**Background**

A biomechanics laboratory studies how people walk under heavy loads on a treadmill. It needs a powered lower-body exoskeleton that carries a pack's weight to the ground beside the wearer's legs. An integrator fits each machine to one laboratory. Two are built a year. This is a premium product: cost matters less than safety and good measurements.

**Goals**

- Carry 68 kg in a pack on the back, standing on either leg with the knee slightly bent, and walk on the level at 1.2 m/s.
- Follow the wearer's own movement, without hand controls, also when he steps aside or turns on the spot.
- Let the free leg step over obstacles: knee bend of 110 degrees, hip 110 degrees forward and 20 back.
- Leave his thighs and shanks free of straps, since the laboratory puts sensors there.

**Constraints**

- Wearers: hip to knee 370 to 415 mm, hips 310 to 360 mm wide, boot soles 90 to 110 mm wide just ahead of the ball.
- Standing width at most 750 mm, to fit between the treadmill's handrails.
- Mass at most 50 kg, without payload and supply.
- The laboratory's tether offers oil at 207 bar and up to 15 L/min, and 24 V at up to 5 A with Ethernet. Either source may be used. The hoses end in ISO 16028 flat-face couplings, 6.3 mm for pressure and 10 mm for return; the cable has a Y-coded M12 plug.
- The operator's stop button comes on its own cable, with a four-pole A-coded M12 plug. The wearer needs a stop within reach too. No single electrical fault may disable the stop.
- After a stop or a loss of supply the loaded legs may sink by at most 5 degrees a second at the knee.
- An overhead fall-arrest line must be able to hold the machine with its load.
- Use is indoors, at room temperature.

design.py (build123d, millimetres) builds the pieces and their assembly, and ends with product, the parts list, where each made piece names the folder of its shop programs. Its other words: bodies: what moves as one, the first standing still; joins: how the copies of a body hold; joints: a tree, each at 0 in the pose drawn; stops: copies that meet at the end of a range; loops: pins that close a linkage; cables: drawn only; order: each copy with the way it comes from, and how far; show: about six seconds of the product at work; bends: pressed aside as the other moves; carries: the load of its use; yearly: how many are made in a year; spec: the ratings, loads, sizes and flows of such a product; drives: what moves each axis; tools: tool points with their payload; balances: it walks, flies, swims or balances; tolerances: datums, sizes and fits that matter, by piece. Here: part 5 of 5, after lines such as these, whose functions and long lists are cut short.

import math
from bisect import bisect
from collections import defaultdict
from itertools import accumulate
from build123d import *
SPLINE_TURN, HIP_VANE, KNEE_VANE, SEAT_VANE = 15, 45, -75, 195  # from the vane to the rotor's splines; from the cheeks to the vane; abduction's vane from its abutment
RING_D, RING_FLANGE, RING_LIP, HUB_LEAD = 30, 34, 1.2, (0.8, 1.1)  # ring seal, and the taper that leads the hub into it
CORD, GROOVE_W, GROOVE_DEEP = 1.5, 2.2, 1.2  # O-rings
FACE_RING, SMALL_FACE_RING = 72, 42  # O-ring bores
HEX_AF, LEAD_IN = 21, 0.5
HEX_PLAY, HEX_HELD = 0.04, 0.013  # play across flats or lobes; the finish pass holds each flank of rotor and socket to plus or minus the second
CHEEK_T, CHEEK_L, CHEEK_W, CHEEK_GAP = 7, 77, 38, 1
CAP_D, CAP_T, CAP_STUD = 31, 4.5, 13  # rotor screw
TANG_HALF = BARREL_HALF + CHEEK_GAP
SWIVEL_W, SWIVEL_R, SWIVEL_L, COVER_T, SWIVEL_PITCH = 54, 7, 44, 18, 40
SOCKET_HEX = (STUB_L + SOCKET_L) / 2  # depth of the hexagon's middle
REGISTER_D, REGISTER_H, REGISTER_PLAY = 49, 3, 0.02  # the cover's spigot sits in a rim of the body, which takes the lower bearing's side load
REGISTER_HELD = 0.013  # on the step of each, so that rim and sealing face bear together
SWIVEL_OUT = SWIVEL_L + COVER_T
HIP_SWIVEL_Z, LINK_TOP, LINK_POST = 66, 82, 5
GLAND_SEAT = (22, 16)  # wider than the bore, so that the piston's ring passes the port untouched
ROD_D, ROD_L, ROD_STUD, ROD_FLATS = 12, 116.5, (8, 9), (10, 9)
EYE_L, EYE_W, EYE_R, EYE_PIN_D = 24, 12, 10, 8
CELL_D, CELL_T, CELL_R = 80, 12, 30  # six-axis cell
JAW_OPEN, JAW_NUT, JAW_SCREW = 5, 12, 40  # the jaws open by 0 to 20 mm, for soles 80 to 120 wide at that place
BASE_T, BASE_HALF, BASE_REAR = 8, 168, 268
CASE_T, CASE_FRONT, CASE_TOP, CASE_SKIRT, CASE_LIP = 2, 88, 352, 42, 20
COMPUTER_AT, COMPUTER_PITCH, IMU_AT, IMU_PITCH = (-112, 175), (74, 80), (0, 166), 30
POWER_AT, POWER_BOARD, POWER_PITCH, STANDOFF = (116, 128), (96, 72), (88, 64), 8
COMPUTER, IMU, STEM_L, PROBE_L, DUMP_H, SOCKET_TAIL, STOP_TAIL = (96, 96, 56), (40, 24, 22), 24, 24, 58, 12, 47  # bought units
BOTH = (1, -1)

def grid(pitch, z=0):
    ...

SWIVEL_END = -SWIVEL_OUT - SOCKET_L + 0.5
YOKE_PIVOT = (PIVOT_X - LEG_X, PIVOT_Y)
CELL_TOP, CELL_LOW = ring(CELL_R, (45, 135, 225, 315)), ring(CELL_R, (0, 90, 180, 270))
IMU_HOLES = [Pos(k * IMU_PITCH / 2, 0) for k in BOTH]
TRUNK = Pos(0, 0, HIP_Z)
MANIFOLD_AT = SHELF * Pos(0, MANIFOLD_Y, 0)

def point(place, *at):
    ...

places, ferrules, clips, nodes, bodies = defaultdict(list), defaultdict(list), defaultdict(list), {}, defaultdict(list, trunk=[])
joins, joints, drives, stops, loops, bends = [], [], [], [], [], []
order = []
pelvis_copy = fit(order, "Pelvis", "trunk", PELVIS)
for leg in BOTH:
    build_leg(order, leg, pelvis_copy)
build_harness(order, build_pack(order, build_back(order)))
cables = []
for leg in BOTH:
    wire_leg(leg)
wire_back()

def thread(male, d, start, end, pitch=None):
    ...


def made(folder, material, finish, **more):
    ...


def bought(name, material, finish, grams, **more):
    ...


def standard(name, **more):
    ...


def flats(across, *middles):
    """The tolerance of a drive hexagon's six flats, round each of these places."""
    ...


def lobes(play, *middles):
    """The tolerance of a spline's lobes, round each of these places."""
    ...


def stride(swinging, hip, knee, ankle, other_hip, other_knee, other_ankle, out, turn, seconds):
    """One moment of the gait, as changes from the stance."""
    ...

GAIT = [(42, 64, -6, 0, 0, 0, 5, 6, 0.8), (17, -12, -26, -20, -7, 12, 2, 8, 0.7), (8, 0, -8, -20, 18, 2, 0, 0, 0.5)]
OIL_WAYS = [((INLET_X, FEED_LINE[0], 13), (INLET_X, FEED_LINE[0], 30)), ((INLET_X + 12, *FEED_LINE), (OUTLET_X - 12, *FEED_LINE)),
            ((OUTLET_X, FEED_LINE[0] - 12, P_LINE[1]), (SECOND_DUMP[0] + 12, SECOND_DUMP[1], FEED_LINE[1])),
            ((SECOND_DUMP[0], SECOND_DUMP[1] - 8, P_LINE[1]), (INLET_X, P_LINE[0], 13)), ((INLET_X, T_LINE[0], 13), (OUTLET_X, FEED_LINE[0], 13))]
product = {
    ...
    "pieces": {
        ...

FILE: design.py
        "Swivel rotor": made("swivel_rotor", "alloy steel 42CrMo4", "steel", threads=[thread(False, 10, (0, 0, -0.2), (0, 0, -CAP_STUD - 2.2)), thread(False, 10, (0, 0, SWIVEL_END), (0, 0, SWIVEL_END + CAP_STUD + 2))]),
        "Swivel seal": made("swivel_seal", "TPU", "#b5651d plastic"),
        "Left hip link": made("left_hip_link", "aluminium 7075-T6", "#1e1e20 anodised aluminium"),
        "Right hip link": made("right_hip_link", "aluminium 7075-T6", "#1e1e20 anodised aluminium"),
        "Left hip yoke": made("left_hip_yoke", "aluminium 7075-T6", "aluminium"),
        "Right hip yoke": made("right_hip_yoke", "aluminium 7075-T6", "aluminium"),
        "Thigh spar": made("thigh_spar", "aluminium 7075-T6", "aluminium"),
        "Thigh tube": made("thigh_tube", "aluminium 7075-T6", "#55565a anodised aluminium"),
        "Thigh clamp": made("thigh_clamp", "aluminium 7075-T6", "#55565a anodised aluminium"),
        "Shank head": made("shank_head", "aluminium 7075-T6", "aluminium"),
        "Shank collar": made("shank_collar", "aluminium 7075-T6", "aluminium"),
        "Shank tube": made("shank_tube", "aluminium 6061-T6", "#85878a anodised aluminium"),
        "Ankle fork": made("ankle_fork", "aluminium 7075-T6", "aluminium"),
        "Ankle yoke": made("ankle_yoke", "alloy steel 42CrMo4", "nickel"),
        "Ankle pin": made("ankle_pin", "stainless steel 303", "stainless steel"),
        "Roll pin": made("roll_pin", "stainless steel 303", "stainless steel"),
        "Eye pin": made("eye_pin", "alloy steel 42CrMo4", "nickel"),
        "Cylinder": made("cylinder", "aluminium 7075-T6", "aluminium"),
        "Gland": made("gland", "phosphor bronze", "nickel"),
        "Gland cover": made("gland_cover", "alloy steel 42CrMo4", "nickel"),
        "Piston": made("piston", "phosphor bronze", "bronze", threads=[thread(False, ROD_STUD[0], (0, 0, 0), (0, 0, ROD_STUD[1] + 2))]),
        "Piston rod": made("piston_rod", "alloy steel 42CrMo4", "chrome", threads=[thread(True, ROD_STUD[0], (0, 0, k * (ROD_L / 2 + 2.2)), (0, 0, k * (ROD_L / 2 + ROD_STUD[1]))) for k in BOTH]),
        "Rod eye": made("rod_eye", "alloy steel 42CrMo4", "nickel", threads=[thread(False, ROD_STUD[0], (0, 0, EYE_L), (0, 0, EYE_L - ROD_STUD[1] - 2))]),
        "Foot upright": made("foot_upright", "aluminium 7075-T6", "aluminium"),
        "Roll pad": made("roll_pad", "rubber NBR", "black rubber"),
        "Left sole": made("left_sole", "aluminium 7075-T6", "aluminium"),
        "Right sole": made("right_sole", "aluminium 7075-T6", "aluminium"),
        "Tread": made("tread", "rubber NBR", "black rubber"),
        "Shoe plate": made("shoe_plate", "aluminium 7075-T6", "aluminium"),
        "Heel cup": made("heel_cup", "aluminium 6061-T6", "aluminium"),
        "Heel post": made("heel_post", "aluminium 6061-T6", "aluminium"),
        "Welt clamp": made("welt_clamp", "aluminium 7075-T6", "aluminium"),
        "Frame base": made("frame_base", "aluminium 6061-T6", "#1e1e20 anodised aluminium"),
        "Side rail": made("side_rail", "aluminium 6063-T6", "#1e1e20 anodised aluminium"),
        "Rail plug": made("rail_plug", "aluminium 6061-T6", "aluminium"),
        "Back plate": made("back_plate", "aluminium 6061-T6", "#1e1e20 anodised aluminium"),
        "Harness plate": made("harness_plate", "aluminium 7075-T6", "#1e1e20 anodised aluminium"),
        "Belt bracket": made("belt_bracket", "aluminium 5052-H32", "#1e1e20 anodised aluminium"),
        "Case": made("case", "aluminium 5052-H32", "#e4e2d6 paint"),
        "Case lid": made("case_lid", "aluminium 5052-H32", "#e4e2d6 paint"),
        "Manifold": made("manifold", "aluminium 7075-T6", "aluminium"),
        "Node board": made("node_board", "FR4", "green"),
        "Node pad": made("node_pad", "silicone", "grey rubber"),
        "Node cover": made("node_cover", "PA12", "dark grey plastic"),
        "Power board": made("power_board", "FR4", "green"),
        "Pack half": made("pack_half", "fabric", "#b9ad8a fabric"),
        "Pack lid": made("pack_lid", "fabric", "#c4b592 fabric"),
        "Lid lining": made("lid_lining", "fabric", "#c4b592 fabric"),
        "Pack tie": made("pack_tie", "fabric", "#23251f fabric"),
        "Load lifter": made("load_lifter", "fabric", "#857a68 fabric"),
        "Pouch": made("pouch", "fabric", "#23251f fabric"),
        "Pouch back": made("pouch_back", "fabric", "#23251f fabric"),
        "Harness yoke": made("harness_yoke", "fabric", "#23251f fabric"),
        "Yoke pad": made("yoke_pad", "foam", "#1b1b1d fabric"),
        "Shoulder strap": made("shoulder_strap", "fabric", "#2f3426 fabric"),
        "Shoulder pad": made("shoulder_pad", "foam", "#1b1b1d fabric"),
        "Belt": made("belt", "fabric", "#454a34 fabric"),
        "Belt pad": made("belt_pad", "foam", "#1b1b1d fabric"),
        "Seat flap": made("seat_flap", "fabric", "#23251f fabric"),
        "Seat pad": made("seat_pad", "foam", "#1b1b1d fabric"),
        "Lumbar foam": made("lumbar_foam", "foam", "#1b1b1d fabric"),
        "Lumbar cover": made("lumbar_cover", "fabric", "#6b6a4c fabric"),
        "Waist strap": made("waist_strap", "fabric", "#23251f fabric"),
        "Strap tail": made("strap_tail", "fabric", "#23251f fabric"),
        "Chest strap": made("chest_strap", "fabric", "#23251f fabric"),
        "Buckle loop": made("buckle_loop", "fabric", "#23251f fabric"),
        "Pack strap": made("pack_strap", "fabric", "#23251f fabric"),
        "Pouch strap": made("pouch_strap", "fabric", "#23251f fabric"),
        "Joint bearing cup": bought("taper roller bearing 32905, 25 x 42 x 12", "bearing steel", "ground steel", 19),
        "Joint bearing cone": bought("taper roller bearing 32905, 25 x 42 x 12", "bearing steel", "ground steel", 45),
        "Circlip": bought("circlip DIN 471 8 x 0.8", "spring steel", "blackened spring steel", 0.2, flexible=True),
        "Ankle bush": bought("flanged composite bush 12 x 14 x 9, flange 20", "steel-backed PTFE", "bronze", 4),
        "Eye bush": bought("wrapped composite bush 8 x 10 x 12", "steel-backed PTFE", "bronze", 2),
        "Rod seal": bought("hydraulic rod seal 12 x 20 x 5, polyurethane u-cup, 400 bar", "polyurethane 93 shore a", "blue", 1),
        "Wiper": bought("rod wiper 12 x 18 x 3.5/5, polyurethane in a steel case", "polyurethane 93 shore a", "blue", 1),
        "Face O-ring": standard(f"ORING {FACE_RING}x{CORD}", material="rubber NBR"),
        "Cover O-ring": standard(f"ORING {SMALL_FACE_RING}x{CORD}", material="rubber NBR"),
        "Hub O-ring": standard(f"ORING {RING_D}x{CORD}", material="rubber NBR"),
        "Gland O-ring": standard(f"ORING {GLAND_SEAT[0] - 2.5}x{CORD}", material="rubber NBR"),
        "Swivel glide ring": bought("rotary shaft glide ring 28 x 32.9 x 2.2, ISO 7425-2, carbon-filled PTFE on an NBR O-ring, 300 bar", "PTFE and rubber NBR", "black plastic", 0.7, flexible=True),
        "Piston glide ring": bought("glide ring 20 x 15.1 x 2.2, ISO 7425-1, bronze-filled PTFE on an NBR O-ring, 400 bar", "PTFE and rubber NBR", "bronze", 0.6, flexible=True),
        "Magnet": bought("encoder magnet 6 x 2.5, NdFeB N35H, diametrically magnetised", "NdFeB", "nickel", 0.5),
        "Long magnet": bought("encoder magnet 6 x 5, NdFeB N35H, diametrically magnetised", "NdFeB", "nickel", 1.1),
        "Washer M5": standard("ISO7089 M5"),
        "Washer M4": standard("ISO7089 M4"),
        "End washer": bought("heavy washer DIN 6340, 10.5 x 28 x 4, hardened", "steel", "blackened steel", 17),
        "Plug 7": bought("expander sealing plug 7 mm, 350 bar", "steel", "zinc steel", 1.8),
        "Plug 4": bought("expander sealing plug 4 mm, 350 bar", "steel", "zinc steel", 0.3),
        "Servo valve": bought("pressure-control servo valve ISO 10372-01, 7 L/min, 210 bar, coil 5 V 0.2 W, with port O-rings", "stainless steel", "#26262a paint", 190),
        "Lock block": bought("sandwich block ISO 10372-01: two pilot-operated checks, cross-port relief at 240 bar, sink orifice, with port O-rings", "stainless steel", "#26262a paint", 80),
        "Ankle lock block": bought("sandwich block ISO 10372-01: two pilot-operated checks, a relief at 240 bar and a refill check from each of A and B to T, sink orifice from A to T, with port O-rings", "stainless steel", "#26262a paint", 85),
        "Banjo": bought("banjo fitting M6 with bonded seals, for microbore hose, 350 bar", "steel", "zinc steel", 12, threads=[thread(True, 6, (0, 0, 0), (0, 0, -6))]),
        "Banjo corner": bought("banjo corner tee M6 with bonded seals, for microbore hose, 350 bar", "steel", "zinc steel", 16, threads=[thread(True, 6, (0, 0, 0), (0, 0, -6))]),
        "Banjo tee": bought("banjo tee M6 with bonded seals, for microbore hose, 350 bar", "steel", "zinc steel", 16, threads=[thread(True, 6, (0, 0, 0), (0, 0, -6))]),
        "Hose stem": bought("hose stem M8x1 with ferrule, for microbore hose, 350 bar", "steel", "zinc steel", 12, threads=[thread(True, 8, (0, 0, 0), (0, 0, -8), 1)]),
        "Tether coupling": bought("flat-face coupling nipple ISO 16028, 6.3 mm, M14x1.5, 315 bar", "steel", "zinc steel", 85, threads=[thread(True, 14, (0, 0, 0), (0, 0, -10), 1.5)]),
        "Return coupling": bought("flat-face coupling nipple ISO 16028, 10 mm, M18x1.5, 250 bar", "steel", "zinc steel", 120, threads=[thread(True, 18, (0, 0, 0), (0, 0, -10), 1.5)]),
        "Return relief": bought("in-line relief valve M10x1 with a hose stem on its outlet, opens at 25 bar, 15 L/min", "steel", "zinc steel", 18, threads=[thread(True, 10, (0, 0, 0), (0, 0, -8), 1)]),
        "Return switch": bought("pressure switch M10x1, opens at 15 bar, proof 300 bar, 2 NC, 24 V 1 A", "steel", "zinc steel", 55, threads=[thread(True, 10, (0, 0, 0), (0, 0, -8), 1)]),
        "Catch can": bought("oil catch can 0.14 L with breather, hose stem and M8 stud", "aluminium", "black paint", 70, threads=[thread(True, 8, (0, 0, 0), (0, 0, -BASE_T))]),
        "Filter": bought("pressure filter cartridge, 3 micron, 15 L/min, 250 bar, M16x1.5", "steel", "zinc steel", 420, threads=[thread(True, 16, (0, 0, 0), (0, 0, -10), 1.5)]),
        "Dump valve": bought("solenoid cartridge valve 3/2, inlet shut and outlet vented without current, 250 bar, M16x1.5, coil 24 V 14 W", "steel", "black plastic", 260, threads=[thread(True, 16, (0, 0, 0), (0, 0, -10), 1.5)]),
        "Accumulator": bought("diaphragm accumulator 0.075 L, 250 bar, M14x1.5", "steel", "black paint", 700, threads=[thread(True, 14, (0, 0, 0), (0, 0, -10), 1.5)]),
        "Pressure sensor": bought("pressure transducer 400 bar, M6, bridge output, 3.3 V 0.01 W", "stainless steel", "stainless steel", 14, threads=[thread(True, 6, (0, 0, 0), (0, 0, -6))]),
        "Angle sensor": bought("on-axis magnetic encoder, absolute 14 bit, SSI, 3.3 V 0.05 W", "PBT-GF30", "black plastic", 9),
        "Torque gauge": bought("potted strain gauge half bridge, two stations, 1 kohm, 3.3 V 0.01 W", "epoxy", "dark grey plastic", 0.5),
        "Load cell": bought("six-axis load cell 80 x 12, 2 kN, 150 N m, CAN output with a switchable terminator, 5 V 0.5 W", "titanium", "stainless steel", 240, threads=[thread(False, 5, point(p, 0, 0, 0), point(p, 0, 0, CELL_T)) for p in CELL_TOP + CELL_LOW]),
        "Computer": bought("PC/104 control computer in its case, with two CAN ports, CMOS digital lines at TTL level and Ethernet, 24 V 15 W", "aluminium", "aluminium", 650, threads=[thread(False, 3, point(p, 0, 0, 0), point(p, 0, 0, 8)) for p in grid(COMPUTER_PITCH)]),
        "Inertial sensor": bought("inertial measurement unit, 5 V 0.5 W", "aluminium", "orange paint", 45, threads=[thread(False, 3, point(p, 0, 0, 0), point(p, 0, 0, 8)) for p in IMU_HOLES]),
        "Tether socket": bought("hybrid panel receptacle M12 Y, Ethernet and 30 V 6 A, M16x1.5", "brass", "nickel", 22, threads=[thread(True, 16, (0, 0, 0), (0, 0, -12), 1.5)]),
        "Stop socket": bought("panel receptacle M12 A, 4 poles, 30 V 4 A, M16x1.5", "brass", "nickel", 20, threads=[thread(True, 16, (0, 0, 0), (0, 0, -SOCKET_TAIL), 1.5)]),
        "Stop button": bought("emergency stop button 22 mm, 40 mm head, twist release, 2 NC", "PA6", "red plastic", 56, threads=[thread(True, 22, (0, 0, 0), (0, 0, -13), 1.5)]),
        "Stop button nut": bought("panel nut M22x1.5", "PA6", "grey plastic", 4, threads=[thread(False, 22, (0, 0, 0), (0, 0, 6), 1.5)]),
        "Reset button": bought("push button 16 mm, momentary, 2 NO", "PA6", "blue plastic", 12, threads=[thread(True, 16, (0, 0, 0), (0, 0, -12), 1)]),
        "Reset button nut": bought("panel nut M16x1", "brass", "nickel", 3, threads=[thread(False, 16, (0, 0, 0), (0, 0, 3), 1)]),
        "Pendant": bought("emergency stop pendant with hook-and-loop back, 24 mm head, twist release, 2 NC", "PA6", "black plastic", 22),
        "Pendant knob": bought("emergency stop pendant with hook-and-loop back, 24 mm head, twist release, 2 NC", "PA6", "#7a1a16 plastic", 6),
        "Cable gland": bought("cable gland M12 x 1.5 for cable of 3 to 6.5 mm, nylon", "PA6", "black plastic", 4, threads=[thread(True, 12, (0, 0, 0), (0, 0, -8), 1.5)]),
        "Gland nut": bought("lock nut M12 x 1.5 for a cable gland, nylon", "PA6", "black plastic", 1, threads=[thread(False, 12, (0, 0, 0), (0, 0, 5), 1.5)]),
        "Cable clip": bought("screw-down cable clip for 3.5 mm cable, nylon", "pa66", "black plastic", 0.4),
        "Eye bolt": bought("eye bolt DIN 580 M8, for the tether's strain relief", "steel", "zinc steel", 50, threads=[thread(True, 8, (0, 0, 0), (0, 0, -13))]),
        "Thigh tie": bought("cable tie 3.6 x 200, black", "pa66", "black plastic", 0.8, flexible=True),
        "Spar tie": bought("cable tie 3.6 x 200, black", "pa66", "black plastic", 0.8, flexible=True),
        "Shank tie": bought("cable tie 3.6 x 200, black", "pa66", "black plastic", 0.8, flexible=True),
        "Standoff": bought("hexagon standoff M3 x 8, male-female, brass", "brass", "brass", 2, threads=[thread(True, 3, (0, 0, 0), (0, 0, -6)), thread(False, 3, (0, 0, STANDOFF), (0, 0, STANDOFF - 6))]),
        "Rivet nut": bought("blind rivet nut M4, steel, thin head, for a 6 mm hole", "steel", "zinc steel", 1, set=True, threads=[thread(False, 4, (0, 0, -3.2), (0, 0, -7.7))]),
        "Clinch nut": standard("CLINCH M4"),
        "Waist buckle socket": bought("hip belt buckle for 38 mm webbing, adjusting at both ends, acetal", "pom", "black plastic", 8),
        "Waist buckle plug": bought("hip belt buckle for 38 mm webbing, adjusting at both ends, acetal", "pom", "black plastic", 7),
        "Buckle plug": bought("side-release buckle plug 25 mm, adjusting, acetal, black", "pom", "black plastic", 4),
        "Buckle socket": bought("side-release buckle socket 25 mm, adjusting, acetal, black", "pom", "black plastic", 5),
        "Ladder lock": bought("ladder lock 25 mm, acetal, black", "pom", "black plastic", 3),
        "Thumb screw": bought("knurled thumb screw M4 x 40, flat head to DIN 653, with a locking patch", "stainless steel", "stainless steel", 10, threads=[thread(True, 4, (0, 0, 0), (0, 0, -JAW_SCREW))]),
        "Button screw M4x6": standard("ISO7380 M4x6"),
        "Button screw M4x10": standard("ISO7380 M4x10"),
        "Button screw M5x8": standard("ISO7380 M5x8"),
        "Button screw M5x10": standard("ISO7380 M5x10"),
        "Button screw M5x12": standard("ISO7380 M5x12"),
        "Screw M2.5x6": standard("ISO4762 M2.5x6"),
        "Screw M2.5x14": standard("ISO4762 M2.5x14"),
        "Screw M3x6": standard("ISO4762 M3x6"),
        "Screw M3x14": standard("ISO4762 M3x14"),
        "Screw M3x35": standard("ISO4762 M3x35"),
        "Screw M4x16": standard("ISO4762 M4x16"),
        "Screw M4x25": standard("ISO4762 M4x25"),
        "Screw M5x10": standard("ISO4762 M5x10"),
        "Screw M5x18": standard("ISO4762 M5x18"),
        "Screw M5x20": standard("ISO4762 M5x20"),
        "Screw M5x40": standard("ISO4762 M5x40"),
        "Screw M5x65": standard("ISO4762 M5x65"),
        "Screw M6x20": standard("ISO4762 M6x20"),
        "Screw M8x22": standard("ISO4762 M8x22"),
        "Screw M10x16": standard("ISO4762 M10x16"),
        "Set screw M5x6": standard("ISO4026 M5x6"),
        "Set screw M5x8": standard("ISO4026 M5x8"),
        "Set screw M5x10": standard("ISO4026 M5x10"),
        "Sunk screw M5x16": standard("ISO10642 M5x16"),
        "Sunk screw M5x20": standard("ISO10642 M5x20"),
        "Sunk screw M5x25": standard("ISO10642 M5x25"),
        "Sunk screw M6x16": standard("ISO10642 M6x16"),
        "Sunk screw M6x20": standard("ISO10642 M6x20"),
        "Dowel 3x10": standard("ISO2338 3x10"),
        "Diamond pin": bought("diamond locating pin 3 x 10, shank m6, head 2.98, hardened", "bearing steel", "ground steel", 0.4),
        "Dowel 4x36": bought("hardened dowel pin 4 m6 x 36, steel, ISO 8734", "bearing steel", "ground steel", 3.5),
        "Dowel 5x35": standard("ISO2338 5x35"),
        "Dowel 6x12": bought("hardened dowel pin 6 m6 x 12, steel, ISO 8734", "bearing steel", "ground steel", 2.6),
        "Dowel 8x45": standard("ISO2338 8x45"),
        "Pull dowel": bought("pull dowel ISO 8735 8 m6 x 20, hardened", "bearing steel", "ground steel", 7),
    },
    "tolerances": {
        "Rotor": lobes(HEX_PLAY, *[Pos(0, 0, k * (TANG_HALF + CHEEK_T / 2)) * Rot(0, 0, SPLINE_TURN) for k in BOTH]),
        "Cheek": lobes(0, Pos(0, 0, CHEEK_T / 2)),
        "Long cheek": lobes(0, Pos(0, 0, CHEEK_T / 2)),
        "Swivel rotor": flats(HEX_AF - HEX_PLAY, Pos(0, 0, -SWIVEL_OUT - SOCKET_HEX)),
        "Swivel body": {"features": [{"at": [REGISTER_D / 2 - 1, 0, -SWIVEL_L], "place": REGISTER_HELD}]},
        "Swivel cover": {"features": [{"at": [REGISTER_D / 2 + 1, 0, -REGISTER_H], "place": REGISTER_HELD}]},
        "Left hip yoke": flats(HEX_AF, Pos(*YOKE_PIVOT, HIP_SWIVEL_Z - SWIVEL_OUT - SOCKET_HEX)),
        "Right hip yoke": flats(HEX_AF, Pos(-YOKE_PIVOT[0], YOKE_PIVOT[1], HIP_SWIVEL_Z - SWIVEL_OUT - SOCKET_HEX)),
        "Shank collar": flats(HEX_AF, Pos(0, 0, -SOCKET_HEX) * Rot(0, 0, 90)),
    },
    "bodies": dict(bodies),
    "joins": joins,
    "joints": joints,
    "loops": loops,
    "stops": stops,
    "bends": bends,
    "drives": drives,
    "tools": [{"on": "Case lid-1", "at": point(TRUNK, 0, 140, CASE_TOP + 130), "payload_kg": 68}],
    "carries": [{"on": ["Case lid-1"], "newtons": 670}],
    "balances": True,
    "cables": cables,
    "order": order,
    "show": [stride(side, *moment) for side in (1, -1, 1) for moment in GAIT][:-1] + [stride(1, 0, 0, 0, 0, 0, 0, 0, 0, 0.6)],
    "spec": {"grams": 43000,
             "volts": 24, "watts": 59,
             "loads": [{"in": f"{name}-1", "bar": 207} for name in ("Manifold", "Pelvis", "Joint housing", "Knee housing", "Swivel body", "Cylinder")],
             "flows": [{"of": "oil", "bar": 207, "in": point(MANIFOLD_AT, *start), "out": point(MANIFOLD_AT, *end), "bore": 3} for start, end in OIL_WAYS]},
}
